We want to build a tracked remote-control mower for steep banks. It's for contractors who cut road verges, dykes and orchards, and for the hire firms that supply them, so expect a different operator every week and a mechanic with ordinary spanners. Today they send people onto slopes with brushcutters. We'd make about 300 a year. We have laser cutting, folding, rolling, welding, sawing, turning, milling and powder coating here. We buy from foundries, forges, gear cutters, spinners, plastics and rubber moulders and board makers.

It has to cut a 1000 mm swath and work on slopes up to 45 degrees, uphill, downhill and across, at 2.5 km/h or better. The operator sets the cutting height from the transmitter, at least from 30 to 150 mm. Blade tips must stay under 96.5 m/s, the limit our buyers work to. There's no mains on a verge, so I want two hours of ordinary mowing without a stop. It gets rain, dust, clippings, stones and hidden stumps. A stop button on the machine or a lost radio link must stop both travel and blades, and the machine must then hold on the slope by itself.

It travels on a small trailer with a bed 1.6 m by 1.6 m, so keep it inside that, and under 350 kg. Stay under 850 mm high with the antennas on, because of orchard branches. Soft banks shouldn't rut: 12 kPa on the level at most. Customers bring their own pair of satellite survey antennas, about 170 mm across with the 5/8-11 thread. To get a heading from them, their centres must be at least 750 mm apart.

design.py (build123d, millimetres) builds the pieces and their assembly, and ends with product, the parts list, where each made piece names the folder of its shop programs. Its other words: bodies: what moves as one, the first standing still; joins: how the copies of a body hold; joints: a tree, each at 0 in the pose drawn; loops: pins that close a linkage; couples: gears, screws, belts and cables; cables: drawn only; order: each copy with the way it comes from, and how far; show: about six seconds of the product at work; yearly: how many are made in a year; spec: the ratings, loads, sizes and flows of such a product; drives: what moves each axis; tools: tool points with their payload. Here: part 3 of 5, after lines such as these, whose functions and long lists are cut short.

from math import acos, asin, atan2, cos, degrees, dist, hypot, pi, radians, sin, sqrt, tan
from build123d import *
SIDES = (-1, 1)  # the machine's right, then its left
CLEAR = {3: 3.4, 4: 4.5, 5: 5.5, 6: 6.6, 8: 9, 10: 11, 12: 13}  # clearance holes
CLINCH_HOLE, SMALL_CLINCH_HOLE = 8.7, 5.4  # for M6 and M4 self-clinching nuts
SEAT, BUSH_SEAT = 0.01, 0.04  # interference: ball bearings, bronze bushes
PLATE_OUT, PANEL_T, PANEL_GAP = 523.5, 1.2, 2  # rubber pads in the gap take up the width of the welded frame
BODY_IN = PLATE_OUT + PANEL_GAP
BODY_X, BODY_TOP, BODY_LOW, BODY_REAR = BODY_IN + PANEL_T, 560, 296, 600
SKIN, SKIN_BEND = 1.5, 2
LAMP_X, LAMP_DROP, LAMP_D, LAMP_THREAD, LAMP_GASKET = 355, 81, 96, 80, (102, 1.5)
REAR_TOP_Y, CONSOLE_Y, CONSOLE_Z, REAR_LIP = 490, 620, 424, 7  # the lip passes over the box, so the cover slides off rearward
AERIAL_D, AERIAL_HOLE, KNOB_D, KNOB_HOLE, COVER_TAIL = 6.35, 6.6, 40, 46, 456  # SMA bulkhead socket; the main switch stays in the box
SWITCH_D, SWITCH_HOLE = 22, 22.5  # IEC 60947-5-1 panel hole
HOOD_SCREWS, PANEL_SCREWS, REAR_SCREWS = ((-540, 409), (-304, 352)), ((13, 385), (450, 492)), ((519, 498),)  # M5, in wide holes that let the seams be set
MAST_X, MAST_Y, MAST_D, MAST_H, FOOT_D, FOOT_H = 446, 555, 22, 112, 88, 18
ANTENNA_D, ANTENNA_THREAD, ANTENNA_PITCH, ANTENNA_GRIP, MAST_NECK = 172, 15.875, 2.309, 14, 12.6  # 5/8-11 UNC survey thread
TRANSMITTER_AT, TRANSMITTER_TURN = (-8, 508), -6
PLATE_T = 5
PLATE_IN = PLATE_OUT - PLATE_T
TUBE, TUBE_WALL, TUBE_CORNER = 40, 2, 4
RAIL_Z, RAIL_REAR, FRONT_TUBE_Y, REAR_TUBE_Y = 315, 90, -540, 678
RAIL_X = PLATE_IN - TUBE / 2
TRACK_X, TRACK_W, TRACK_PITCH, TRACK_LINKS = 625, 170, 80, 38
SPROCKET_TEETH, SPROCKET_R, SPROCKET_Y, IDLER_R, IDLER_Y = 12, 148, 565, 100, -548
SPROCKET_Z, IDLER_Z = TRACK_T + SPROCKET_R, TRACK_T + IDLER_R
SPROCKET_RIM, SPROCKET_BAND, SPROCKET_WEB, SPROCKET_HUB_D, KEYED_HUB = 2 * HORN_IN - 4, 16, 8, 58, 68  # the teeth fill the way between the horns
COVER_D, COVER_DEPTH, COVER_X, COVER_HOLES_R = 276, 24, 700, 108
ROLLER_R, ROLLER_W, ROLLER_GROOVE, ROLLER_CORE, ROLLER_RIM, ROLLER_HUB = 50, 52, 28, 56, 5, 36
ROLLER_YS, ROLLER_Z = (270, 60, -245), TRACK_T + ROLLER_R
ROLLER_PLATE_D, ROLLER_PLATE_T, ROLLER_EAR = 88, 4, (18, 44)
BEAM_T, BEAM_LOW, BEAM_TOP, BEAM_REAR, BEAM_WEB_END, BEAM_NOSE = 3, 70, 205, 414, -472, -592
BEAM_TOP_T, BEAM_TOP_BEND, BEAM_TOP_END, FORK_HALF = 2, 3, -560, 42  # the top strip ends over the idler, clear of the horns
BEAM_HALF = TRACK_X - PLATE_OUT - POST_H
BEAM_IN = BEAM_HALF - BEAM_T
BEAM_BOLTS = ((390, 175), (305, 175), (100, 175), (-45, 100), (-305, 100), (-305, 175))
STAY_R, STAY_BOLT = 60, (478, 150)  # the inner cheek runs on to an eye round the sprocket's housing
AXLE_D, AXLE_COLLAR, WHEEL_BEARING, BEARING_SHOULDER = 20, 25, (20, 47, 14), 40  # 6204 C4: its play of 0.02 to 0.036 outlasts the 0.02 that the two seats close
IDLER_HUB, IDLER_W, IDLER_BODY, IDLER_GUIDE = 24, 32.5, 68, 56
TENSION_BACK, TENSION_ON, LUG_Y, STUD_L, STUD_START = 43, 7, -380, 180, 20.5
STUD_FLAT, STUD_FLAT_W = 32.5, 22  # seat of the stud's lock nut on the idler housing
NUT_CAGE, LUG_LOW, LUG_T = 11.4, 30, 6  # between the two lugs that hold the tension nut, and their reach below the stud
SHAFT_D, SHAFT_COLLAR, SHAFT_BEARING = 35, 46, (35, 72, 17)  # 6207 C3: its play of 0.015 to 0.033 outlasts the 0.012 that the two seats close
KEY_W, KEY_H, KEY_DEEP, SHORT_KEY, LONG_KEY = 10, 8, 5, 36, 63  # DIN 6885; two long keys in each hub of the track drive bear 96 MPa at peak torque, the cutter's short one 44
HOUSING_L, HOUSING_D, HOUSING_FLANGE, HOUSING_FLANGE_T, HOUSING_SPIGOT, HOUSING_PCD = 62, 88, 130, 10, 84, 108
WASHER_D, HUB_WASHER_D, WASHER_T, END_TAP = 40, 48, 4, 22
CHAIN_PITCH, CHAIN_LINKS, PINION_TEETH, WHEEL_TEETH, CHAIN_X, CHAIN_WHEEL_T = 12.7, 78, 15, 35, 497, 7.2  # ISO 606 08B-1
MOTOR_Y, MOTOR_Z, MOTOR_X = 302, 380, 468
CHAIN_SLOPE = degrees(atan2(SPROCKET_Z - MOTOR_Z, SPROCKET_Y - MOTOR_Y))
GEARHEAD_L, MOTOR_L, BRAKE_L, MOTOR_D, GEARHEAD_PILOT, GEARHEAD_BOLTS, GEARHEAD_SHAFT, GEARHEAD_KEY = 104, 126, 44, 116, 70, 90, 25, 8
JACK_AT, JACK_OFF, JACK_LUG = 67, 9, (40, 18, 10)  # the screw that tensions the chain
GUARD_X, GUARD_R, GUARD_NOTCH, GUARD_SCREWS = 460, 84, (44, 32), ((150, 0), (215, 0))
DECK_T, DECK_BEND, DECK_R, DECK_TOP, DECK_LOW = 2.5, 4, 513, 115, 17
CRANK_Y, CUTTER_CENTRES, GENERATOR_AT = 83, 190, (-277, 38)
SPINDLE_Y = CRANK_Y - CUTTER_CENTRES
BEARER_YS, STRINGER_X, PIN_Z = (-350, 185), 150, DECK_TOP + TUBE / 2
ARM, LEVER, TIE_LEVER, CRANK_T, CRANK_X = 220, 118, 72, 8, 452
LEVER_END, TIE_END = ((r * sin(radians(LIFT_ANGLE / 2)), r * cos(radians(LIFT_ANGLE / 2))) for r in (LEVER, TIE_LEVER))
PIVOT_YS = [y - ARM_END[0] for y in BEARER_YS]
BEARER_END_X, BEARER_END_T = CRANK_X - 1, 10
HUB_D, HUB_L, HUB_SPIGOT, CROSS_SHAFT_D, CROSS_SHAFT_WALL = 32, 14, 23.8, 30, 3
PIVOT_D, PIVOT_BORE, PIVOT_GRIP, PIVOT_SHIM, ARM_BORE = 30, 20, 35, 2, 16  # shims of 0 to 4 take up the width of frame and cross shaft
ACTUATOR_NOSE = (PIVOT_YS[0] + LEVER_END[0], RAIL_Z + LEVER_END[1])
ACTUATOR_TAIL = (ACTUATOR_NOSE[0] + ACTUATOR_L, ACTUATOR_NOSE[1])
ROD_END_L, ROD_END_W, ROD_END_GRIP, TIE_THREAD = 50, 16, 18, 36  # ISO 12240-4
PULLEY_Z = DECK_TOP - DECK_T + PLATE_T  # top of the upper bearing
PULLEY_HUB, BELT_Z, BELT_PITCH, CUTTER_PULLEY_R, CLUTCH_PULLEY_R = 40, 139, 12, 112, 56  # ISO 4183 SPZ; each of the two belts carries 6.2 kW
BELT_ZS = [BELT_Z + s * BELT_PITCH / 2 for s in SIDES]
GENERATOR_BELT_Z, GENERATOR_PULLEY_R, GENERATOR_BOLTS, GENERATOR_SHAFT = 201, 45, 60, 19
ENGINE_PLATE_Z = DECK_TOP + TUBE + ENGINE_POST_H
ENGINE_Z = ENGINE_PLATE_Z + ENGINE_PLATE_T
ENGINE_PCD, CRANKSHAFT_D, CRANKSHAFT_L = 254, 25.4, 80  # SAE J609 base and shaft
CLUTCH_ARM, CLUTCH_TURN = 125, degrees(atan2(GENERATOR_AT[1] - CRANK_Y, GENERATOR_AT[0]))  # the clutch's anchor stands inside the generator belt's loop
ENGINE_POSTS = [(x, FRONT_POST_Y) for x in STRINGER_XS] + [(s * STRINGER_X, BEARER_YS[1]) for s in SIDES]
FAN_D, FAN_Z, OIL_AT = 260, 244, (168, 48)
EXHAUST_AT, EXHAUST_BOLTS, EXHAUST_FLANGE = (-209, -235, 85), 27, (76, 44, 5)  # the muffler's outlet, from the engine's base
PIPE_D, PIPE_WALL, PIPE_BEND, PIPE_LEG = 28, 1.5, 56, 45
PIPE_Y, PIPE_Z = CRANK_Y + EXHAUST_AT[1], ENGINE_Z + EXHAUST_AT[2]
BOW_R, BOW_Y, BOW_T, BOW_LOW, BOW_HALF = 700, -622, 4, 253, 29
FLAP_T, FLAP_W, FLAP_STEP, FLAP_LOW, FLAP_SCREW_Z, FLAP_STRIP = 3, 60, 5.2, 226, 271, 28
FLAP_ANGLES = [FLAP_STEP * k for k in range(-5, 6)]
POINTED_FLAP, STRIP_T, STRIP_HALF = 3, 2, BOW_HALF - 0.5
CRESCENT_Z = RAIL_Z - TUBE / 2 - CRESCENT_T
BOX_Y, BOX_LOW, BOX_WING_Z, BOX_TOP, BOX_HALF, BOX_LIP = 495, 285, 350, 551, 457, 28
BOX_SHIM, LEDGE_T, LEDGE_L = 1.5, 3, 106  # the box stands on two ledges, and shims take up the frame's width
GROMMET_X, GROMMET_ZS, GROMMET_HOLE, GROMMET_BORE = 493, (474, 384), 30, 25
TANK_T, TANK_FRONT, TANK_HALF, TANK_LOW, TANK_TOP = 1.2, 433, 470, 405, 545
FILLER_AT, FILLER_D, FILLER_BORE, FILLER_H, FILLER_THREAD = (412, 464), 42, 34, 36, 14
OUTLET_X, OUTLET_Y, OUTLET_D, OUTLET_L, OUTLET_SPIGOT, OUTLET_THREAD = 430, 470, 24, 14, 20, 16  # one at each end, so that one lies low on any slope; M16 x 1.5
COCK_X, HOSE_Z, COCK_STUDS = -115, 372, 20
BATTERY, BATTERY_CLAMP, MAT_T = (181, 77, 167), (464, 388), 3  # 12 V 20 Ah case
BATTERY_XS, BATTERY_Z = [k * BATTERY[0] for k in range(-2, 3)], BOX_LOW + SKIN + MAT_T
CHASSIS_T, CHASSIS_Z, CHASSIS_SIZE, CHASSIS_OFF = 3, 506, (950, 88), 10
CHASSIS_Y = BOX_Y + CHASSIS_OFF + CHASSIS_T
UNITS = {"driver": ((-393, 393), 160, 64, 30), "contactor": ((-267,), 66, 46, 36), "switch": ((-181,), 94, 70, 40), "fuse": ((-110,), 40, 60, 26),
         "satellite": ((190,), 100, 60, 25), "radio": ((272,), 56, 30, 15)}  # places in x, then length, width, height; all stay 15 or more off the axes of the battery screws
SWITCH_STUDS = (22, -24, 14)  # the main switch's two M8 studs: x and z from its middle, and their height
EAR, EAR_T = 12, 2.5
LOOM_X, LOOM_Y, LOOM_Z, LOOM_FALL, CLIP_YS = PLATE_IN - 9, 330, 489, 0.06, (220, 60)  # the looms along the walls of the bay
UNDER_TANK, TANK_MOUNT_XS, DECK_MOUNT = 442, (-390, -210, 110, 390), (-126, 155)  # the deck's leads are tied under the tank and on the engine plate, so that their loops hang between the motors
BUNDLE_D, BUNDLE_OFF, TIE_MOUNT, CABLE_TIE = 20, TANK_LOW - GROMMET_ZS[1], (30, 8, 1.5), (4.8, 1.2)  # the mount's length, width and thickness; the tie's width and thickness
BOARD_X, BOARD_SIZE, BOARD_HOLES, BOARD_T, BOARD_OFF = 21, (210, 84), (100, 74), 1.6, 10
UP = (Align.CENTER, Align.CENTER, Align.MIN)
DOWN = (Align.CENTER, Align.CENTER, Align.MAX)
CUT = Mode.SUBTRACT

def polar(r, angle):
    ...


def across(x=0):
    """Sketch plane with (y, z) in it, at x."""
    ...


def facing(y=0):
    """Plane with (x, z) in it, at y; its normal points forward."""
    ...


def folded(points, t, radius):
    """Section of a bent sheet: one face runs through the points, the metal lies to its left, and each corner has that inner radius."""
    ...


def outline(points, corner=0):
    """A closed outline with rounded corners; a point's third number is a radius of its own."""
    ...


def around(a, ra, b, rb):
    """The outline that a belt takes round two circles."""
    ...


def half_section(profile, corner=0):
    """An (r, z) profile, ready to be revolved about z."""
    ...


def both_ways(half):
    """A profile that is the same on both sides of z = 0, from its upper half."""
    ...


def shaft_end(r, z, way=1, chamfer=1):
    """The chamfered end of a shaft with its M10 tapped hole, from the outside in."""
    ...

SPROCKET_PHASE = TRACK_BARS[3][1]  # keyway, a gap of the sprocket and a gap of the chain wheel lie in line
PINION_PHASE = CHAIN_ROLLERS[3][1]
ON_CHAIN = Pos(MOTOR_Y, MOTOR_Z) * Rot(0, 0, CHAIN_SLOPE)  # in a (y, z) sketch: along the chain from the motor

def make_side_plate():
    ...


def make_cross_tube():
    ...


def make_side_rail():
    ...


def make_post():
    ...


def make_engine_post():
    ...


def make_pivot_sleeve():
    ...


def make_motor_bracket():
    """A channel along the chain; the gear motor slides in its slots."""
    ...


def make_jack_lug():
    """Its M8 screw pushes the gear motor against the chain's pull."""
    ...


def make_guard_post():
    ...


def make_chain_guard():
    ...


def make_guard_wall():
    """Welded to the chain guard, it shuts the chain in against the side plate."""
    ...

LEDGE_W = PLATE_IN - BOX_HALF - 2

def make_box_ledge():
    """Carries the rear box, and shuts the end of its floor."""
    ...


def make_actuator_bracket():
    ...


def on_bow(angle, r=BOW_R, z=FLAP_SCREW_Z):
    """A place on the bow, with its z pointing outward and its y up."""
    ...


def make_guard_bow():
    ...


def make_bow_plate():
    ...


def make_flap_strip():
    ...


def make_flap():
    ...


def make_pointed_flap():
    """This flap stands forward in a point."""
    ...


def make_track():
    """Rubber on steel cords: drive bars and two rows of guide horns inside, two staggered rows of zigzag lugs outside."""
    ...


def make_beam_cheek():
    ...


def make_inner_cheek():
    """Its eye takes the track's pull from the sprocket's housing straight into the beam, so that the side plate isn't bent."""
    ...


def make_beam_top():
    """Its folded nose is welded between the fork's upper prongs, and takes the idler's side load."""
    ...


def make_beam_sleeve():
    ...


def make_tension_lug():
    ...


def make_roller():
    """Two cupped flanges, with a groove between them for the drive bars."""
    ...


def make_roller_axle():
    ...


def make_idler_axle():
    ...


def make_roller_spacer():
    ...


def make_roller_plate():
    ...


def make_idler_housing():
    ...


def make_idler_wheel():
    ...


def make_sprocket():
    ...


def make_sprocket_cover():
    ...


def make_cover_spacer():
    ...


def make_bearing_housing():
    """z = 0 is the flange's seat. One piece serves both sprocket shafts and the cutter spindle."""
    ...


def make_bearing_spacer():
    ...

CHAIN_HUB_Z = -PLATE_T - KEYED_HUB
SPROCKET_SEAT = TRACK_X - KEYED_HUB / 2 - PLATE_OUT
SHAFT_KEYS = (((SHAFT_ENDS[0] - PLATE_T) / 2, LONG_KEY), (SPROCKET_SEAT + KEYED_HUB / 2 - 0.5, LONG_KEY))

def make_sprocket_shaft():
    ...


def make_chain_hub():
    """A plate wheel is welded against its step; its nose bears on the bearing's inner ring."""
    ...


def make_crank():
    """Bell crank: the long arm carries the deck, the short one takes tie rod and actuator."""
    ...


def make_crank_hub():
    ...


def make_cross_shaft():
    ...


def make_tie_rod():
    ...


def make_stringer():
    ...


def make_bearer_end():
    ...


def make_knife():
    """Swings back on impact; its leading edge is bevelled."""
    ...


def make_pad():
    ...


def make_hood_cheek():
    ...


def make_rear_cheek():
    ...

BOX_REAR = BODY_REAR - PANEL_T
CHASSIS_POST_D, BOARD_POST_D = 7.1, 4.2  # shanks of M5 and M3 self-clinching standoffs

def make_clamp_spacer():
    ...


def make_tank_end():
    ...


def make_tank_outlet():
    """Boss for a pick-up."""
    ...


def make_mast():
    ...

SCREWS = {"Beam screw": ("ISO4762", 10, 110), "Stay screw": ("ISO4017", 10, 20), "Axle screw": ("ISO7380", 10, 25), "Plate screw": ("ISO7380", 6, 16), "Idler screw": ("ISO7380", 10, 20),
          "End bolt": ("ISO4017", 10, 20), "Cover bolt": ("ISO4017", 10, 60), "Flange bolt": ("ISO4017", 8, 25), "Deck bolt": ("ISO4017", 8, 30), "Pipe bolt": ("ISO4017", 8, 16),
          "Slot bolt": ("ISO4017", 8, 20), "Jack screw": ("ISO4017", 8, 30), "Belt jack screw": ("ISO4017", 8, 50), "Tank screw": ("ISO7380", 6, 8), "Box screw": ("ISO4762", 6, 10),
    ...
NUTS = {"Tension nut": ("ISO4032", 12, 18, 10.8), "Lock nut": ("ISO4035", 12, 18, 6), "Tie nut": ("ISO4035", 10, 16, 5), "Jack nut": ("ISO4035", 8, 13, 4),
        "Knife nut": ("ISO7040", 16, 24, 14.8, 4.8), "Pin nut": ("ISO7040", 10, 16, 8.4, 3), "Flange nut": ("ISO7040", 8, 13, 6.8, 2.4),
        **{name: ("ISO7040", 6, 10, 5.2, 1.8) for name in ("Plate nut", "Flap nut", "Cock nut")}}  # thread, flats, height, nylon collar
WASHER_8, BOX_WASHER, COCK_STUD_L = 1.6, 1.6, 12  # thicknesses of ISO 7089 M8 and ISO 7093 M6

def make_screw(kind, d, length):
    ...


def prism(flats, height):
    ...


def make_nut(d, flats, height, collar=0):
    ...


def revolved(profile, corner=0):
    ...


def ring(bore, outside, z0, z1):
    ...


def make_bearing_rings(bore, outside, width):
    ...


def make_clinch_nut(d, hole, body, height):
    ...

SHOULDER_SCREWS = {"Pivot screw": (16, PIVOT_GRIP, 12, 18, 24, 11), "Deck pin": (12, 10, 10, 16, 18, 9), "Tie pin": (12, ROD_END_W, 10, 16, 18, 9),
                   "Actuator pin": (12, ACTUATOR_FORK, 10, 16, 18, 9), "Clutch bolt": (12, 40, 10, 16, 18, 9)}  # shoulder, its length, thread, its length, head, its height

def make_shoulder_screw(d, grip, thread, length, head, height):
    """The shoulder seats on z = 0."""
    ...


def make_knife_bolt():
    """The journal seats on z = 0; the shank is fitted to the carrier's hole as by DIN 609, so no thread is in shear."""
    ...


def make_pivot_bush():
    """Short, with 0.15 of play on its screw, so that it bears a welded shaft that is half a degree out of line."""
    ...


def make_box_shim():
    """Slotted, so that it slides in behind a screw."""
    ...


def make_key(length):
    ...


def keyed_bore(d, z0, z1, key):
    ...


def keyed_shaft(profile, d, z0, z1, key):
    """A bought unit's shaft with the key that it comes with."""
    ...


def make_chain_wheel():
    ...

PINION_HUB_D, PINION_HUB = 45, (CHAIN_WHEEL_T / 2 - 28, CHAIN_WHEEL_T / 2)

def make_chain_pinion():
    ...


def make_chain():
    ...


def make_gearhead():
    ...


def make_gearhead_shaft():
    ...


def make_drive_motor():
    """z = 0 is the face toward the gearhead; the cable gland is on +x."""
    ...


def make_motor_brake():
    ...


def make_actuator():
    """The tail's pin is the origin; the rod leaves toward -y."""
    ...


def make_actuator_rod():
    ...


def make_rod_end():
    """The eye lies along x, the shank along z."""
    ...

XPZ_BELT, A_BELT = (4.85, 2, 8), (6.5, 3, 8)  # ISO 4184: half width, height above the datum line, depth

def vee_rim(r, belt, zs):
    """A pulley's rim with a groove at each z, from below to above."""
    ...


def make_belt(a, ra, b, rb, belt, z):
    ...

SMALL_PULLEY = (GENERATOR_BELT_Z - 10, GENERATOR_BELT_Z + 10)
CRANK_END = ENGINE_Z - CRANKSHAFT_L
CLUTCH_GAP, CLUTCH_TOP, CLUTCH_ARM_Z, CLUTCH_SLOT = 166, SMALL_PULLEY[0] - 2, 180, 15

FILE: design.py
def make_clutch_rotor():
    """Rotor, armature and pulley of the clutch-brake, as they turn when it is engaged."""
    grooves = vee_rim(CLUTCH_PULLEY_R, XPZ_BELT, BELT_ZS)
    low, high = grooves[0][1], grooves[-1][1]
    with BuildPart() as rotor:
        revolve(half_section([(0, CRANK_END - 1), (23, CRANK_END - 1), (23, low), *grooves, (40, high), (40, high + 4), (64, high + 4),
                              (64, CLUTCH_GAP - 0.4), (22, CLUTCH_GAP - 0.4), (22, CLUTCH_TOP + 0.1), (26, CLUTCH_TOP + 0.1), (26, SMALL_PULLEY[0]), (0, SMALL_PULLEY[0])]), Axis.Z)
        add(keyed_bore(CRANKSHAFT_D, low, SMALL_PULLEY[0], 6.35), mode=CUT)
    return rotor.part


def make_clutch_coil():
    """It rides on its own bearing. The forked tab on +x is only kept from turning: it has 1.5 of play to each side of its pin, and floats along it."""
    with BuildPart() as coil:
        add(ring(44.1, 130, CLUTCH_GAP, CLUTCH_TOP))
        with BuildSketch(Plane.XY.offset(CLUTCH_ARM_Z)):
            add(outline(both_ways([(55, 28), (CLUTCH_ARM + 14, 17)]), 4))
            with Locations((CLUTCH_ARM + 10, 0)):
                SlotCenterToCenter(24, CLUTCH_SLOT, mode=CUT)
        extrude(amount=4)
    return coil.part


# the engine stands on z = 0, its cylinder toward -y
CASE_H, OIL_TOP, STARTER_AT, STARTER_R, FUEL_PUMP = 150, 256, (-78, 98), 30, (-10, 132, 90)
ENGINE_BOLTS = [polar(ENGINE_PCD / 2, 45 + 90 * k) for k in range(4)]


def make_engine():
    with BuildPart() as engine:
        with BuildSketch():
            RectangleRounded(214, 214, 18)
        extrude(amount=26)
        Cylinder(112, CASE_H, align=UP)
        with Locations((0, -100, 95)):
            Box(96, 140, 84, align=(Align.CENTER, Align.MAX, Align.CENTER))
        with Locations([(0, -122 - 12 * k, 95) for k in range(10)]):  # cooling fins
            Box(140, 3, 108)
        with BuildSketch(facing(-240)), Locations((0, 95)):  # valve cover
            RectangleRounded(112, 90, 16)
        extrude(amount=38)
        with Locations((*STARTER_AT, 60)):
            Cylinder(STARTER_R, CASE_H - 60, align=UP)
        with Locations(FUEL_PUMP):
            Box(40, 40, 40, align=(Align.CENTER, Align.MAX, Align.CENTER))
        with Locations(*ENGINE_BOLTS):
            Cylinder(5, 24, align=UP, mode=CUT)
        Cylinder(17.55, CASE_H, align=UP, mode=CUT)
    return engine.part


def make_engine_shroud():
    with BuildPart() as shroud:
        loft([Pos(0, 0, z) * around((0, 0), r, (0, y), nose) for z, r, y, nose in ((CASE_H, 162, -150, 84), (CASE_H + 50, 164, -146, 84), (FAN_Z - 18, 154, -110, 80), (FAN_Z, 138, -60, 82))])
        with Locations((0, 0, CASE_H + 8)):
            Cylinder(FAN_D / 2 - 6, FAN_Z, align=UP, mode=CUT)
        Cylinder(18, FAN_Z, align=UP, mode=CUT)
        with Locations((*OIL_AT, 120)):  # oil filler tube
            Cylinder(15, OIL_TOP - 120, align=UP)
        with BuildSketch(Plane.XY.offset(80)), Locations((140, -175)):  # air filter
            RectangleRounded(130, 110, 24)
        extrude(amount=120)
    return shroud.part


def make_fan_screen():
    crown = lambda r: FAN_Z + 26 - 12 * (r / (FAN_D / 2)) ** 2
    with BuildPart() as screen:
        revolve(half_section([(FAN_D / 2 - 5, FAN_Z), (FAN_D / 2 + 2, FAN_Z), (FAN_D / 2, crown(FAN_D / 2)), (FAN_D / 2 - 5, crown(FAN_D / 2) + 1)]), Axis.Z)
        for r in range(42, FAN_D // 2 - 10, 12):
            add(ring(2 * r, 2 * r + 8, crown(r) - 5, crown(r)))
        add(revolved([(0, crown(0) - 6), (30, crown(0) - 6), (30, crown(30)), (0, crown(30))]))
        rib = Solid.extrude(facing(1.5) * outline([(r, crown(r) - dz) for r, dz in ((28, 1), (80, 1), (FAN_D / 2 - 3, 1), (FAN_D / 2 - 3, 7), (80, 7), (28, 5))]), (0, -3, 0))
        with PolarLocations(0, 16):
            add(rib)
    return screen.part


def make_crankshaft():
    """With the flywheel fan."""
    r, seat = CRANKSHAFT_D / 2, SMALL_PULLEY[1] - ENGINE_Z
    with BuildPart() as crank:
        add(keyed_shaft([*shaft_end(r, -CRANKSHAFT_L, -1)[::-1], (r, seat), (17.5, seat), (17.5, CASE_H + 8.2), (112, CASE_H + 8.2), (112, CASE_H + 40), (0, CASE_H + 40)], CRANKSHAFT_D, 3 - CRANKSHAFT_L, seat - 2, 6.35))
        with Locations((0, 0, CASE_H + 40)), PolarLocations(85, 12):
            Box(50, 3, 45, rotation=(0, 0, 25), align=UP)
    return crank.part


def make_muffler():
    with BuildPart() as muffler:
        with BuildSketch(facing(-128)), Locations((-150, 85)):
            RectangleRounded(90, 116, 34)
        extrude(amount=150)
        with Locations(Plane((-48, -236, 95), z_dir=(-1, 0, 0))):
            Box(30, 7, 60, align=UP)
        with BuildSketch(across(EXHAUST_AT[0])), Locations(EXHAUST_AT[1:]):  # outlet flange
            SlotOverall(*EXHAUST_FLANGE[:2])
        extrude(amount=16)
        with BuildSketch(across(EXHAUST_AT[0])), Locations(EXHAUST_AT[1:]):
            Circle(PIPE_D / 2 - PIPE_WALL)
            with GridLocations(2 * EXHAUST_BOLTS, 0, 2, 1):
                Circle(4)
        extrude(amount=14, mode=CUT)
    return muffler.part


def make_oil_cap():
    with BuildPart() as cap:
        Cylinder(26, 20, align=UP)
        fillet(cap.edges().sort_by(Axis.Z)[-1], 6)
        with PolarLocations(26, 18):  # grip ribs
            Box(3, 3, 13, align=UP)
    return cap.part


GENERATOR_D, GENERATOR_H = 146, 208


def make_generator():
    r = GENERATOR_D / 2
    with BuildPart() as generator:
        revolve(half_section([(0, 0), (r, 0), (r, 22), (r - 5, 26), (r - 5, 140), (r, 144), (r, 170), (r - 8, GENERATOR_H - 14), (r - 26, GENERATOR_H), (0, GENERATOR_H)]), Axis.Z)
        with Locations((0, 0, 24)), PolarLocations(r - 4, 16):
            Box(8, 4, 118, align=UP)
        with Locations((0, -GENERATOR_BOLTS), (0, GENERATOR_BOLTS)):
            Cylinder(4, 20, align=UP, mode=CUT)
        Cylinder(12.55, 120, align=UP, mode=CUT)
    return generator.part


def make_generator_shaft():
    r, (low, seat) = GENERATOR_SHAFT / 2, (z - ENGINE_Z for z in SMALL_PULLEY)
    return keyed_shaft([*shaft_end(r, low + 1, -1)[::-1], (r, seat), (12.5, seat), (12.5, 119.9), (0, 119.9)], GENERATOR_SHAFT, low + 3, seat - 1, 6)


TERMINAL, TERMINAL_H, TERMINAL_TAP, FUSE_H = (76, 24.5), 7, 10, 9  # from the middle of a battery's top; M5 inserts


def make_battery():
    with BuildPart() as battery:
        Box(BATTERY_CASE, *BATTERY[1:], align=UP)
        fillet(battery.edges().filter_by(Axis.Z) + battery.edges().group_by(Axis.Z)[-1], 3)
        with Locations([(s * TERMINAL[0], TERMINAL[1], BATTERY[2]) for s in SIDES]):
            Box(14, 12, TERMINAL_H, align=UP)
            with Locations((0, 0, TERMINAL_H)):
                Cylinder(2.5, TERMINAL_TAP, align=DOWN, mode=CUT)
    return battery.part


def make_terminal_fuse():
    """The battery sensor has the same case."""
    with BuildPart() as fuse:
        Box(14, 12, FUSE_H, align=UP)
        Cylinder(CLEAR[5] / 2, FUSE_H, align=UP, mode=CUT)
    return fuse.part


BATTERY_CASE = BATTERY[0] - 0.4
FOAM_PAD = (64, 44, BOX_HALF - SKIN - BATTERY_XS[-1] - BATTERY_CASE / 2)  # 5 thick, squeezed to 3.2 at each end of the row of batteries


def make_foam_pad():
    with BuildPart() as pad:
        Box(*FOAM_PAD, align=UP)
    return pad.part


def make_unit(name, fins=0):
    """A sealed electrical box with an ear at each end and its sockets on top."""
    length, width, height = UNITS[name][1:]
    with BuildPart() as unit:
        Box(length, min(width, 24), EAR_T, align=UP)
        Box(length - 2 * EAR, width, height - 6, align=UP)
        with Locations((0, 0, height - 6)):
            Box(min(length - 2 * EAR - 4, 100), min(width - 4, 14), 6, align=UP)
            for k in range(fins):
                with Locations([(0, s * (width / 2 - 1.5 - 7 * k)) for s in SIDES]):
                    Box(length - 2 * EAR, 3, 6, align=UP)
        with Locations([(s * (length - EAR) / 2, 0) for s in SIDES]):
            Cylinder(CLEAR[4] / 2, EAR_T, align=UP, mode=CUT)
    return unit.part


SWITCH_BODY = [(0, -44), (10.5, -44), (10.5, -14), (SWITCH_D / 2, -14), (SWITCH_D / 2, 0), (15, 0), (15, 6)]


def make_stop_button():
    return revolved([*SWITCH_BODY, (11, 6), (11, 16), (20, 16), (20, 24), (14, 29), (0, 30)])


def make_key_switch():
    with BuildPart() as switch:
        revolve(half_section([*SWITCH_BODY, (0, 6)]), Axis.Z)
        Box(3, 20, 28, align=UP)
    return switch.part


def make_main_switch():
    """A rotary isolator on the electronics plate; its knob stands out through the console."""
    (length, width, height), (x, z, stud), reach = UNITS["switch"][1:], SWITCH_STUDS, CONSOLE_Y - CHASSIS_Y
    with BuildPart() as switch:
        Box(length, 24, EAR_T, align=UP)
        Box(length - 2 * EAR, width, height, align=UP)
        Cylinder(KNOB_D / 2, reach - 8, align=UP)
        Box(10, KNOB_D - 2, reach + 12, align=UP)
        with Locations([(s * x, -z, height) for s in SIDES]):
            Cylinder(4, stud, align=UP)
        with Locations([(s * (length - EAR) / 2, 0) for s in SIDES]):
            Cylinder(CLEAR[4] / 2, EAR_T, align=UP, mode=CUT)
    return switch.part


AERIAL_IN, AERIAL_H = 14, 64


def make_aerial():
    """A stub on a knuckle; z = 0 is the console's face."""
    with BuildPart() as aerial:
        revolve(half_section([(0, -AERIAL_IN), (2, -AERIAL_IN), (2, -8), (AERIAL_D / 2, -8), (AERIAL_D / 2, 0), (5.5, 0), (5.5, 16), (0, 16)]), Axis.Z)
        with Locations(Plane((0, 0, 11), z_dir=(0, 1, 0))):
            Cone(4.5, 3.5, AERIAL_H, align=UP)
    return aerial.part


def make_grommet():
    r, groove = GROMMET_BORE / 2, GROMMET_HOLE / 2
    return revolved([(r, -SKIN - 2), (groove, -SKIN - 2), (groove + 1.2, -SKIN), (groove, -SKIN), (groove, 0), (groove + 3, 0), (groove + 3, 2), (r, 2)])


def make_cable_clip():
    """Its base sticks to the wall, its loop lies along x."""
    with BuildPart() as clip:
        Box(20, 20, 2, align=UP)
        Box(6, 8, BODY_IN - LOOM_X, align=UP)
        with Locations(across()), Locations((0, BODY_IN - LOOM_X)):
            Cylinder(8.5, 6)
            Cylinder(7, 6, mode=CUT)
    return clip.part


BRIDGE_Z = BUNDLE_OFF - BUNDLE_D / 2 - TIE_MOUNT[2]


def make_tie_mount():
    """A bridge on two welded feet; the leads run over it along x."""
    length, width, t = TIE_MOUNT
    half = [(length / 5, BRIDGE_Z), (length / 5, 0), (length / 2, 0)]
    with BuildPart() as mount:
        extrude(facing() * folded([*((-x, z) for x, z in half[::-1]), *half], t, t), width / 2, both=True)
    return mount.part


def make_cable_tie():
    """Drawn tight round the leads and the mount's bridge."""
    width, t = CABLE_TIE
    with BuildPart() as tie:
        with BuildSketch(across()):
            with Locations((0, BUNDLE_OFF + BUNDLE_D / 2 + 2)):  # head
                Rectangle(8, 5)
            for more, mode in ((t, Mode.ADD), (0, CUT)):
                add(around((0, BUNDLE_OFF), BUNDLE_D / 2 + more, (0, BRIDGE_Z + TIE_MOUNT[2] / 2), hypot(*TIE_MOUNT[1:]) / 2 + more), mode=mode)
        extrude(amount=width / 2, both=True)
    return tie.part


def make_lamp():
    r = LAMP_THREAD / 2
    with BuildPart() as lamp:
        revolve(half_section([(0, -32), (24, -32), (r - 1, -14), (r, -14), (r, 0), (LAMP_D / 2, 0), (LAMP_D / 2 - 1, 5), (r + 1, 7), (r + 1, 0.5), (r - 3, 0.5), (r - 3, -4), (0, -4)]), Axis.Z)
        with Locations((0, 0, -4)), Locations((0, 0), *(polar(23, 60 * k) for k in range(6))):  # a reflector cup for each LED
            Cone(4, 10.5, 8, align=DOWN, mode=CUT)
    return lamp.part


def make_lamp_lens():
    r = LAMP_THREAD / 2 + 1
    with BuildPart() as lens:
        with BuildSketch(Plane.XZ):
            with BuildLine():
                Polyline((r, 6), (r, 0.5), (0, 0.5), (0, 12))
                TangentArc((0, 12), (r, 6), tangent=(1, 0))
            make_face()
        revolve(axis=Axis.Z)
    return lens.part


def make_magnet_foot():
    r = FOOT_D / 2
    return revolved([(0, 0), (r, 0), (r, FOOT_H - 3), (r - 3, FOOT_H), (r - 9, FOOT_H), (r - 11, FOOT_H - 3), (16, FOOT_H - 3), (14, FOOT_H), (5, FOOT_H), (5, FOOT_H + 16), (0, FOOT_H + 16)])


ANTENNA_RIM, ANTENNA_PLUG, SOCKET_Z, BOOT_L = 30, 44, -14, 30


def make_antenna():
    """The lower shell, with the survey thread and the TNC socket on +x."""
    r, depth = ANTENNA_D / 2, ANTENNA_GRIP + 7
    with BuildPart() as antenna:
        revolve(half_section([(ANTENNA_THREAD / 2, 0), (17, 0), (20, 10), (r - 26, 15), (r - 3, ANTENNA_RIM - 7), (r, ANTENNA_RIM - 3), (r, ANTENNA_RIM), (0, ANTENNA_RIM), (0, depth), (ANTENNA_THREAD / 2, depth)]), Axis.Z)
        with Locations((ANTENNA_PLUG, 0, SOCKET_Z)):
            Cylinder(8, 30, align=UP)
    return antenna.part


def make_antenna_plug():
    """The TNC plug's boot; z = 0 is the socket's mouth."""
    return revolved([(0, 0), (7.5, 0), (7.5, -14), (3, -BOOT_L), (0, -BOOT_L)])


def make_antenna_dome():
    r = ANTENNA_D / 2
    with BuildPart() as dome:
        with BuildSketch(Plane.XZ):
            Ellipse(r, 24)
            Rectangle(r, 24, align=(Align.MIN, Align.MIN), mode=Mode.INTERSECT)
        revolve(axis=Axis.Z)
    return dome.part


def make_fuel_cap():
    r = FILLER_D / 2
    with BuildPart() as cap:
        revolve(half_section([(r, -FILLER_THREAD), (36, -FILLER_THREAD), (36, 12), (0, 12), (0, 0), (r, 0)]), Axis.Z)
        fillet(cap.edges().sort_by(Axis.Z)[-1], 9)
    return cap.part


COCK_OFF, COCK_HALF, COCK_L, COCK_FOOT = BOX_Y - OUTLET_Y, 32, 70, 3


def make_fuel_cock():
    """Its foot lies on z = 0. Both pick-ups feed the tee along x; the engine's hose leaves along z."""
    with BuildPart() as cock:
        with BuildSketch():
            SlotCenterToCenter(2 * COCK_STUDS, 16, rotation=90)
            with GridLocations(0, 2 * COCK_STUDS, 1, 2):
                Circle(CLEAR[6] / 2, mode=CUT)
        extrude(amount=COCK_FOOT)
        revolve(half_section([(0, 0), (8, 0), (8, COCK_L - 16), (3.5, COCK_L - 16), (3.5, COCK_L), (0, COCK_L)]), Axis.Z)
        with Locations(across()), Locations((0, COCK_OFF)):
            Cylinder(7, COCK_HALF)
            Cylinder(3.5, 2 * COCK_HALF)
            Cylinder(2.25, 2 * COCK_HALF, mode=CUT)
        with Locations((0, 0, COCK_L - 24)):  # lever
            Box(20, 8, 8, align=(Align.MIN, Align.CENTER, Align.CENTER))
            with Locations((20, 0)):
                Box(4, 30, 8)
        with Locations((0, 0, COCK_OFF)):
            Cylinder(2, COCK_L, align=UP, mode=CUT)
    return cock.part


PICK_UP_IN, PICK_UP_DROP, PICK_UP_NIPPLE = 12, TANK_LOW - OUTLET_L - HOSE_Z, 28


def make_pick_up():
    """z = 0 is its sealing face. The strainer stands in the tank, and shuts when it lies dry; the banjo's nipple is on +x."""
    r = OUTLET_THREAD / 2
    with BuildPart() as strainer:
        revolve(half_section([(0, -PICK_UP_IN - 18), (6.5, -PICK_UP_IN - 18), (6.5, -PICK_UP_IN), (r, -PICK_UP_IN), (r, 0), (9, 0), (9, PICK_UP_DROP + 7), (0, PICK_UP_DROP + 7)]), Axis.Z)
        add(prism(21, 7))
        with Locations(across()), Locations((0, PICK_UP_DROP)):
            Cylinder(3.5, PICK_UP_NIPPLE, align=UP)
            Cylinder(2, PICK_UP_NIPPLE, align=UP, mode=CUT)
        with Locations((0, 0, PICK_UP_DROP + 4)):
            Cylinder(3.5, PICK_UP_DROP + PICK_UP_IN + 22, align=DOWN, mode=CUT)
    return strainer.part


TRANSMITTER_H, GIMBAL_X, GIMBAL_Y, SCREEN_Y = 50, 56, -14, 68


def make_transmitter():
    """Lies on its back, the carrying handle toward -y."""
    plan = [(86, 98), (100, 62), (100, -56), (74, -98)]
    with BuildPart() as case:
        extrude(outline([*plan, *((-x, y) for x, y in plan[::-1])], 14), TRANSMITTER_H)
        fillet(case.edges().group_by(Axis.Z)[-1], 8)
        with BuildSketch(Plane.XY.offset(12)):  # between the two shells
            Rectangle(220, 220)
            offset(outline([*plan, *((-x, y) for x, y in plan[::-1])], 14), -1, mode=CUT)
        extrude(amount=1.2, mode=CUT)
        with Locations((0, -98, TRANSMITTER_H / 2)):
            Box(72, 16, 34)
        with BuildSketch(facing(-106)), Locations((0, TRANSMITTER_H / 2 + 7)):  # recess for a badge
            RectangleRounded(50, 13, 4)
        extrude(amount=-1, mode=CUT)
        with Locations((0, -50, 0)):  # battery lid
            Box(110, 24, BODY_TOP - TANK_TOP, align=DOWN)
        with BuildLine() as bail:
            FilletPolyline((-50, -94, 6), (-50, -142, 6), (50, -142, 6), (50, -94, 6), radius=12)
        sweep(facing(-94) * Pos(-50, 6) * Face(Wire.make_circle(3)), bail.wire())
    return case.part


def make_gimbal():
    with BuildPart() as gimbal:
        revolve(half_section([(0, 0), (26, 0), (25, 4), (18, 4), (14, 7), (3, 8), (3, 16), (4.5, 17), (4.5, 24), (0, 24)]), Axis.Z)
    return gimbal.part


def make_transmitter_panel(length, width):
    with BuildPart() as panel:
        with BuildSketch():
            RectangleRounded(length, width, 4)
        extrude(amount=1.5)
    return panel.part


def make_transmitter_switches():
    with BuildPart() as switches:
        add(make_transmitter_panel(42, 18))
        with GridLocations(20, 0, 2, 1):
            Cone(3, 2, 13, align=UP)
    return switches.part


def make_transmitter_buttons():
    with BuildPart() as buttons:
        add(make_transmitter_panel(22, 38))
        with GridLocations(0, 16, 1, 2):
            Box(14, 10, 3, align=UP)
    return buttons.part


# ================================================================ Places

def outward(s, x, y, z, turn=0):
    """At x on side s, with z pointing outboard and x turned up from the rear by that angle."""
    return Plane((s * x, y, z), (0, *polar(1, turn)), (s, 0, 0)).location


def inward(s, x, y, z, turn=0):
    return Plane((s * x, y, z), (0, *polar(1, turn)), (-s, 0, 0)).location


def forward(x, y, z):
    return Plane((x, y, z), (1, 0, 0), (0, -1, 0)).location


def rearward(x, y, z):
    return Plane((x, y, z), (1, 0, 0), (0, 1, 0)).location


def downward(x, y, z, turn=0):
    return Plane((x, y, z), (*polar(1, turn), 0), (0, 0, -1)).location


def on_track(s, t, off, y, z):
    """Off the middle of track s, on its side t, with z pointing away from the middle."""
    return Pos(s * TRACK_X, 0, 0) * outward(t, off, y, z)


def on_chain(u, v):
    return (ON_CHAIN * Pos(u, v)).position.X, (ON_CHAIN * Pos(u, v)).position.Y


def on_shaft(s, z, turn=SPROCKET_PHASE):
    return outward(s, PLATE_OUT + z, SPROCKET_Y, SPROCKET_Z, turn)


def on_motor(s, z, turn=CHAIN_SLOPE):
    return outward(s, MOTOR_X + z, MOTOR_Y, MOTOR_Z, turn)


def on_jack(s, u):
    """On the jack screw's axis, with z pointing along the chain and x across it."""
    return on_motor(s, -JACK_OFF) * across(u).location


def on_loom(s, y, up=0):
    return s * LOOM_X, y, LOOM_Z - LOOM_FALL * (LOOM_Y - y) + up


def on_spindle(z):
    return Pos(0, SPINDLE_Y, z)


def on_crank(end, k):
    return PIVOT_YS[k] + end[0], RAIL_Z + end[1]


def bolt_circle(d):
    return [Pos(*polar(d / 2, 45 + 90 * k)) for k in range(4)]


ROLLERS = [(s, y) for s in SIDES for y in ROLLER_YS]
ROLLER_ENDS = [(s, t, y) for s, y in ROLLERS for t in SIDES]
BOTH = [(s, t) for s in SIDES for t in SIDES]
PIVOTS = [(s, k) for k in (0, 1) for s in SIDES]
CRANK_OUT = CRANK_X + CRANK_T
TIE_X, ACTUATOR_X = CRANK_OUT + ROD_END_W / 2, CRANK_X + CRANK_T / 2
ACTUATOR_PINS = [(s, eye) for eye in (ACTUATOR_NOSE, ACTUATOR_TAIL) for s in SIDES]
ENGINE_AT, GENERATOR_PLACE = Pos(0, CRANK_Y, ENGINE_Z), Pos(*GENERATOR_AT, ENGINE_Z)
BOW = Pos(0, BOW_Y + BOW_R, 0)

TRANSMITTER = Pos(*TRANSMITTER_AT, BODY_TOP) * Rot(0, 0, TRANSMITTER_TURN)
ANTENNA_Z, ANTENNA_TURNS = BODY_TOP + FOOT_H + MAST_H, (225, -45)
PAD_Z = DECK_LOW + DECK_T
BATTERY_Y = BOX_Y + SKIN + BATTERY[1] / 2
TERMINALS = [Pos(x + s * TERMINAL[0], BATTERY_Y + TERMINAL[1], BATTERY_Z + BATTERY[2] + TERMINAL_H) for x in BATTERY_XS for s in SIDES]
FUSED_TERMINALS, SENSOR_TERMINAL = [TERMINALS.pop(-2), TERMINALS.pop(0)], TERMINALS.pop(-2)  # plus of the 12 V and of the 48 V rail; minus of the 48 V rail
BOARD_Y = CHASSIS_Y - CHASSIS_T + BOARD_OFF
GLAND_TURN = 120
CLUTCH_AT = Pos(0, CRANK_Y, 0) * Rot(0, 0, CLUTCH_TURN)
EXHAUST = outward(-1, -EXHAUST_AT[0], PIPE_Y, PIPE_Z)
TIE_MOUNTS = [*(downward(x, UNDER_TANK, TANK_LOW) for x in TANK_MOUNT_XS), Pos(*DECK_MOUNT, ENGINE_Z) * Rot(0, 0, 90)]
BODY_SCREWS = [(s, y, z) for places in (REAR_SCREWS, PANEL_SCREWS, HOOD_SCREWS) for s in SIDES for y, z in places]

if __name__ == "__main__":
    screw = {name: make_screw(*size) for name, size in SCREWS.items()}
    nut = {name: make_nut(*size[1:]) for name, size in NUTS.items()}
    pin = {name: make_shoulder_screw(*size) for name, size in SHOULDER_SCREWS.items()}
    wheel_inner, wheel_outer = make_bearing_rings(*WHEEL_BEARING)
    shaft_inner, shaft_outer = make_bearing_rings(*SHAFT_BEARING)
    wheel_bearings = [on_track(s, t, ROLLER_HUB / 2 - WHEEL_BEARING[2], y, ROLLER_Z) for s, t, y in ROLLER_ENDS] + [on_track(s, t, BEAM_HALF - WHEEL_BEARING[2], IDLER_Y, IDLER_Z) for s, t in BOTH]
    housings = [on_shaft(s, 0, 0) for s in SIDES] + [downward(0, SPINDLE_Y, DECK_TOP - DECK_T)]
    shaft_bearings = [place * Pos(0, 0, z) for place in housings for z in (-PLATE_T, HOUSING_L - SHAFT_BEARING[2])]
    hub_ends = [*(inward(s, PLATE_OUT + CHAIN_HUB_Z, SPROCKET_Y, SPROCKET_Z) for s in SIDES), on_spindle(PULLEY_Z + PULLEY_HUB)]
    shaft_ends = [*(outward(s, CHAIN_X + PINION_HUB[1], MOTOR_Y, MOTOR_Z) for s in SIDES), downward(0, CRANK_Y, CRANK_END - 1), downward(*GENERATOR_AT, SMALL_PULLEY[0])]
    slot_bolts = [on_motor(s, PLATE_T) * hole for s in SIDES for hole in bolt_circle(GEARHEAD_BOLTS * sqrt(2))]
    slot_bolts += [downward(GENERATOR_AT[0], GENERATOR_AT[1] + s * GENERATOR_BOLTS, ENGINE_PLATE_Z) for s in SIDES]
    washer, hub_washer, slot_washer, box_washer = ring(10.5, WASHER_D, 0, WASHER_T), ring(10.5, HUB_WASHER_D, 0, WASHER_T), ring(8.4, 16, 0, WASHER_8), ring(6.4, 18, 0, BOX_WASHER)
    pivot_shim, box_shim, panel_pad, cock_stud = ring(16.1, 26, 0, PIVOT_SHIM), make_box_shim(), ring(5.5, 20, 0, PANEL_GAP), revolved([(0, 0), (3, 0), (3, COCK_STUD_L), (0, COCK_STUD_L)])
    box_ledge, guard_wall, knife_bolt, tank_outlet, pick_up, terminal_fuse = make_box_ledge(), make_guard_wall(), make_knife_bolt(), make_tank_outlet(), make_pick_up(), make_terminal_fuse()
    cutter_belt = make_belt((0, SPINDLE_Y), CUTTER_PULLEY_R, (0, CRANK_Y), CLUTCH_PULLEY_R, XPZ_BELT, 0)
    antenna_plug, transmitter_switches, transmitter_buttons = make_antenna_plug(), make_transmitter_switches(), make_transmitter_buttons()
    clinch_nut, unit_nut, post, engine_post = make_clinch_nut(6, CLINCH_HOLE, 11, 4), make_clinch_nut(4, SMALL_CLINCH_HOLE, 7.9, 2), make_post(), make_engine_post()
    side_plate, cross_tube, side_rail, pivot_sleeve = make_side_plate(), make_cross_tube(), make_side_rail(), make_pivot_sleeve()
    motor_bracket, guard_post, chain_guard, actuator_bracket, flap = make_motor_bracket(), make_guard_post(), make_chain_guard(), make_actuator_bracket(), make_flap()
    track, beam_cheek, beam_top, beam_sleeve, tension_lug = make_track(), make_beam_cheek(), make_beam_top(), make_beam_sleeve(), make_tension_lug()
    roller, roller_axle, roller_spacer, roller_plate = make_roller(), make_roller_axle(), make_roller_spacer(), make_roller_plate()
    idler_housing, idler_axle, idler_wheel = make_idler_housing(), make_idler_axle(), make_idler_wheel()
    stud, inner_cheek, jack_lug = revolved([(0, 0), (6, 0), (6, -STUD_L), (0, -STUD_L)]), make_inner_cheek(), make_jack_lug()
    sprocket, sprocket_cover, cover_spacer, sprocket_shaft = make_sprocket(), make_sprocket_cover(), make_cover_spacer(), make_sprocket_shaft()
    bearing_housing, bearing_spacer, short_key, long_key = make_bearing_housing(), make_bearing_spacer(), make_key(SHORT_KEY), make_key(LONG_KEY)
    chain_hub, chain_wheel, pinion = make_chain_hub(), make_chain_wheel(), make_chain_pinion()
    chain, gearhead, gearhead_shaft, drive_motor, motor_brake = make_chain(), make_gearhead(), make_gearhead_shaft(), make_drive_motor(), make_motor_brake()
    crank, crank_hub, pivot_bush, arm_bush = make_crank(), make_crank_hub(), make_pivot_bush(), ring(12.04, ARM_BORE + BUSH_SEAT, 0, CRANK_T)
    tie_rod, rod_end, actuator, actuator_rod = make_tie_rod(), make_rod_end(), make_actuator(), make_actuator_rod()
    stringer, bearer_end, knife, pad, post_washer = make_stringer(), make_bearer_end(), make_knife(), make_pad(), ring(10.5, 20, 0, 2)
    hood_cheek, rear_cheek, tank_end, grommet, battery = make_hood_cheek(), make_rear_cheek(), make_tank_end(), make_grommet(), make_battery()
    driver, chassis_post, board_post, switch_nut = make_unit("driver", 3), ring(5, CHASSIS_POST_D, 0, CHASSIS_OFF), ring(3, BOARD_POST_D, 0, BOARD_OFF), ring(SWITCH_D, 29, -PANEL_T - 6, -PANEL_T)
    lamp, lamp_lens, lamp_gasket, lamp_nut = make_lamp(), make_lamp_lens(), ring(LAMP_THREAD + 0.2, LAMP_GASKET[0], 0, LAMP_GASKET[1]), ring(LAMP_THREAD, 90, -PANEL_T - 6, -PANEL_T)
    magnet_foot, mast, antenna, antenna_dome, gimbal = make_magnet_foot(), make_mast(), make_antenna(), make_antenna_dome(), make_gimbal()
    clamp_spacer, cable_clip, foam_pad, tie_mount, cable_tie = make_clamp_spacer(), make_cable_clip(), make_foam_pad(), make_tie_mount(), make_cable_tie()
    on_chassis = lambda x: rearward(x, CHASSIS_Y, CHASSIS_Z)
    assembly = Compound(children=[
        *[Pos(s * (PLATE_IN + PLATE_T / 2), 0, 0) * side_plate for s in SIDES],  # Side plate
        *[Pos(0, y, z) * cross_tube for y, z in ((FRONT_TUBE_Y, RAIL_Z), (REAR_TUBE_Y, SPROCKET_Z))],  # Cross tube
        *[Pos(s * RAIL_X, 0, RAIL_Z) * side_rail for s in SIDES],  # Side rail
        *[outward(s, PLATE_IN - TUBE, PIVOT_YS[k], RAIL_Z) * pivot_sleeve for s, k in PIVOTS],  # Pivot sleeve
        *[outward(s, PLATE_OUT, y, z) * post for s in SIDES for y, z in (*BEAM_BOLTS, STAY_BOLT)],  # Post
        *[Pos(x, y, DECK_TOP + TUBE) * engine_post for x, y in ENGINE_POSTS],  # Engine post
        *[on_motor(s, 0) * motor_bracket for s in SIDES],  # Motor bracket
        *[on_jack(s, JACK_AT) * jack_lug for s in SIDES],  # Jack lug
        *[Pos(s * (PLATE_IN - LEDGE_W / 2), BOX_REAR - 2 - LEDGE_L / 2, BOX_WING_Z - LEDGE_T) * box_ledge for s in SIDES],  # Box ledge
        *[inward(s, PLATE_IN, *on_chain(*p)) * guard_post for s in SIDES for p in GUARD_SCREWS],  # Guard post
        *[Pos(s * CRANK_X, ACTUATOR_TAIL[0], RAIL_Z + TUBE / 2) * Rot(0, 0, 90 - 90 * s) * actuator_bracket for s in SIDES],  # Actuator bracket
        BOW * Pos(0, 0, CRESCENT_Z) * make_bow_plate(),  # Bow plate-1
        BOW * make_guard_bow(),  # Guard bow-1
        *[BOW * on_bow(a) * flap for k, a in enumerate(FLAP_ANGLES) if k != POINTED_FLAP],  # Flap
        BOW * on_bow(FLAP_ANGLES[POINTED_FLAP]) * make_pointed_flap(),  # Pointed flap-1
        BOW * make_flap_strip(),  # Flap strip-1
        *[BOW * on_bow(a, BOW_R + FLAP_T + STRIP_T) * screw["Flap screw"] for a in FLAP_ANGLES],  # Flap screw
        *[BOW * on_bow(a, BOW_R - BOW_T) * Rot(180, 0, 0) * nut["Flap nut"] for a in FLAP_ANGLES],  # Flap nut

        *[Pos(s * TRACK_X, 0, 0) * track for s in SIDES],  # Track
        *[Pos(s * (TRACK_X + BEAM_IN + BEAM_T / 2), 0, 0) * beam_cheek for s in SIDES],  # Beam cheek
        *[Pos(s * (TRACK_X - BEAM_IN - BEAM_T / 2), 0, 0) * inner_cheek for s in SIDES],  # Inner cheek
        *[Pos(s * TRACK_X, 0, BEAM_TOP - BEAM_TOP_T) * beam_top for s in SIDES],  # Beam top
        *[outward(s, TRACK_X, y, z) * beam_sleeve for s in SIDES for y, z in BEAM_BOLTS],  # Beam sleeve
        *[outward(s, TRACK_X + BEAM_HALF, y, z) * screw["Beam screw"] for s in SIDES for y, z in BEAM_BOLTS],  # Beam screw
        *[outward(s, TRACK_X - BEAM_IN, *STAY_BOLT) * screw["Stay screw"] for s in SIDES],  # Stay screw
        *[forward(s * TRACK_X, y, IDLER_Z) * tension_lug for s in SIDES for y in (LUG_Y - NUT_CAGE, LUG_Y + LUG_T)],  # Tension lug
        *[outward(s, TRACK_X, y, ROLLER_Z) * roller for s, y in ROLLERS],  # Roller
        *[outward(s, TRACK_X, y, ROLLER_Z) * roller_axle for s, y in ROLLERS],  # Roller axle
        *[on_track(s, t, ROLLER_HUB / 2, y, ROLLER_Z) * roller_spacer for s, t, y in ROLLER_ENDS],  # Roller spacer
        *[Pos(s * TRACK_X + t * (BEAM_HALF + ROLLER_PLATE_T / 2), y, ROLLER_Z) * roller_plate for s, t, y in ROLLER_ENDS],  # Roller plate
        *[on_track(s, t, BEAM_HALF + ROLLER_PLATE_T, y + ROLLER_EAR[0], ROLLER_Z + ROLLER_EAR[1]) * screw["Plate screw"] for s, t, y in ROLLER_ENDS],  # Plate screw
        *[on_track(s, -t, -BEAM_IN, y + ROLLER_EAR[0], ROLLER_Z + ROLLER_EAR[1]) * nut["Plate nut"] for s, t, y in ROLLER_ENDS],  # Plate nut
        *[on_track(s, t, BEAM_HALF + ROLLER_PLATE_T, y, ROLLER_Z) * washer for s, t, y in ROLLER_ENDS],  # End washer
        *[on_track(s, t, BEAM_HALF + ROLLER_PLATE_T + WASHER_T, y, ROLLER_Z) * screw["Axle screw"] for s, t, y in ROLLER_ENDS],  # Axle screw
        *[place * wheel_inner for place in wheel_bearings],  # Wheel bearing inner
        *[place * wheel_outer for place in wheel_bearings],  # Wheel bearing outer
        *[outward(s, TRACK_X, IDLER_Y, IDLER_Z) * idler_housing for s in SIDES],  # Idler housing
        *[outward(s, TRACK_X, IDLER_Y, IDLER_Z) * idler_axle for s in SIDES],  # Idler axle
        *[on_track(s, t, BEAM_HALF, IDLER_Y, IDLER_Z) * idler_wheel for s, t in BOTH],  # Idler wheel
        *[on_track(s, t, BEAM_HALF + IDLER_HUB, IDLER_Y, IDLER_Z) * washer for s, t in BOTH],  # End washer
        *[on_track(s, t, BEAM_HALF + IDLER_HUB + WASHER_T, IDLER_Y, IDLER_Z) * screw["Idler screw"] for s, t in BOTH],  # Idler screw
        *[forward(s * TRACK_X, IDLER_Y + STUD_START, IDLER_Z) * stud for s in SIDES],  # Tension stud
        *[place * nut["Tension nut"] for s in SIDES for place in (forward(s * TRACK_X, LUG_Y, IDLER_Z), rearward(s * TRACK_X, LUG_Y + LUG_T, IDLER_Z))],  # Tension nut

        *[place * bearing_housing for place in housings],  # Bearing housing
        *[place * shaft_inner for place in shaft_bearings],  # Shaft bearing inner
        *[place * shaft_outer for place in shaft_bearings],  # Shaft bearing outer
        *[place * Pos(0, 0, SHAFT_BEARING[2] - PLATE_T) * bearing_spacer for place in housings],  # Bearing spacer
        *[place * Pos(0, 0, HOUSING_FLANGE_T) * hole * screw["Flange bolt"] for place in housings[:2] for hole in bolt_circle(HOUSING_PCD)],  # Flange bolt
        *[place * Pos(0, 0, -PLATE_T) * hole * Rot(180, 0, 0) * nut["Flange nut"] for place in housings[:2] for hole in bolt_circle(HOUSING_PCD)],  # Flange nut
        *[on_shaft(s, 0) * sprocket_shaft for s in SIDES],  # Sprocket shaft
        *[on_shaft(s, z, SPROCKET_PHASE + turn) * long_key for s in SIDES for turn in (0, 180) for z, length in SHAFT_KEYS],  # Long key
        *[on_shaft(s, TRACK_X - PLATE_OUT) * sprocket for s in SIDES],  # Sprocket
        *[on_shaft(s, SPROCKET_SEAT + KEYED_HUB) * cover_spacer for s in SIDES],  # Cover spacer
        *[outward(s, COVER_X - SKIN - WASHER_T, SPROCKET_Y, SPROCKET_Z) * hub_washer for s in SIDES],  # Hub washer
        *[inward(s, COVER_X, SPROCKET_Y, SPROCKET_Z, 15) * sprocket_cover for s in SIDES],  # Sprocket cover
        *[outward(s, COVER_X, SPROCKET_Y, SPROCKET_Z) * screw["Cover bolt"] for s in SIDES],  # Cover bolt
        *[on_shaft(s, 0) * chain_hub for s in SIDES],  # Chain hub
        *[on_shaft(s, CHAIN_X - PLATE_OUT) * chain_wheel for s in SIDES],  # Chain wheel
        *[on_motor(s, CHAIN_X - MOTOR_X, PINION_PHASE) * pinion for s in SIDES],  # Chain pinion
        *[Pos(s * CHAIN_X, 0, 0) * chain for s in SIDES],  # Chain
        *[place * hub_washer for place in hub_ends],  # Hub washer
        *[place * washer for place in shaft_ends],  # End washer
        *[place * Pos(0, 0, WASHER_T) * screw["End bolt"] for place in hub_ends + shaft_ends],  # End bolt
        *[on_motor(s, 0) * gearhead for s in SIDES],  # Gearhead
        *[on_motor(s, 0, PINION_PHASE) * gearhead_shaft for s in SIDES],  # Gearhead shaft
        *[on_motor(s, -GEARHEAD_L, GLAND_TURN) * drive_motor for s in SIDES],  # Drive motor
        *[on_motor(s, -GEARHEAD_L - MOTOR_L) * motor_brake for s in SIDES],  # Motor brake
        *[place * slot_washer for place in slot_bolts],  # Slot washer
        *[place * Pos(0, 0, WASHER_8) * screw["Slot bolt"] for place in slot_bolts],  # Slot bolt
        *[on_jack(s, MOTOR_D / 2 - 1 + SCREWS["Jack screw"][2]) * screw["Jack screw"] for s in SIDES],  # Jack screw
        *[on_jack(s, JACK_AT + JACK_LUG[2]) * nut["Jack nut"] for s in SIDES],  # Jack nut
        *[on_motor(s, GUARD_X - MOTOR_X) * chain_guard for s in SIDES],  # Chain guard
        *[on_motor(s, GUARD_X + SKIN - MOTOR_X) * guard_wall for s in SIDES],  # Guard wall
        *[inward(s, GUARD_X, *on_chain(*p)) * screw["Guard screw"] for s in SIDES for p in GUARD_SCREWS],  # Guard screw

        *[outward(s, PLATE_IN - TUBE, PIVOT_YS[k], RAIL_Z) * pivot_bush for s, k in PIVOTS],  # Pivot bush
        *[outward(s, CRANK_OUT + HUB_L, PIVOT_YS[k], RAIL_Z) * pin["Pivot screw"] for s, k in PIVOTS],  # Pivot screw
        *[outward(s, CRANK_OUT + HUB_L, PIVOT_YS[k], RAIL_Z) * pivot_shim for s, k in PIVOTS],  # Pivot shim
        *[outward(s, CRANK_OUT, PIVOT_YS[k], RAIL_Z) * crank_hub for s, k in PIVOTS],  # Crank hub
        *[Pos(s * (CRANK_X + CRANK_T / 2), PIVOT_YS[k], RAIL_Z) * crank for s, k in PIVOTS],  # Crank
        outward(1, -CRANK_X, PIVOT_YS[0], RAIL_Z) * make_cross_shaft(),  # Cross shaft-1
        *[outward(s, CRANK_X, BEARER_YS[k], PIN_Z) * arm_bush for s, k in PIVOTS],  # Arm bush
        *[outward(s, CRANK_X, *eye) * arm_bush for s, eye in ACTUATOR_PINS],  # Arm bush
        *[outward(s, BEARER_END_X, BEARER_YS[k], PIN_Z) * pin["Deck pin"] for s, k in PIVOTS],  # Deck pin
        *[rearward(s * TIE_X, *on_crank(TIE_END, 0)) * Pos(0, 0, ROD_END_L - ROD_END_GRIP) * tie_rod for s in SIDES],  # Tie rod
        *[(rearward, forward)[k](s * TIE_X, *on_crank(TIE_END, k)) * rod_end for s, k in PIVOTS],  # Rod end
        *[(rearward, forward)[k](s * TIE_X, *on_crank(TIE_END, k)) * Pos(0, 0, ROD_END_L) * Rot(0, 0, 30) * nut["Lock nut"] for s, k in PIVOTS],  # Lock nut
        *[rearward(s * TRACK_X, IDLER_Y + STUD_FLAT, IDLER_Z) * nut["Lock nut"] for s in SIDES],  # Lock nut
        *[outward(s, CRANK_OUT, *on_crank(TIE_END, k)) * pin["Tie pin"] for s, k in PIVOTS],  # Tie pin
        *[inward(s, CRANK_X, *on_crank(TIE_END, k)) * nut["Tie nut"] for s, k in PIVOTS],  # Tie nut
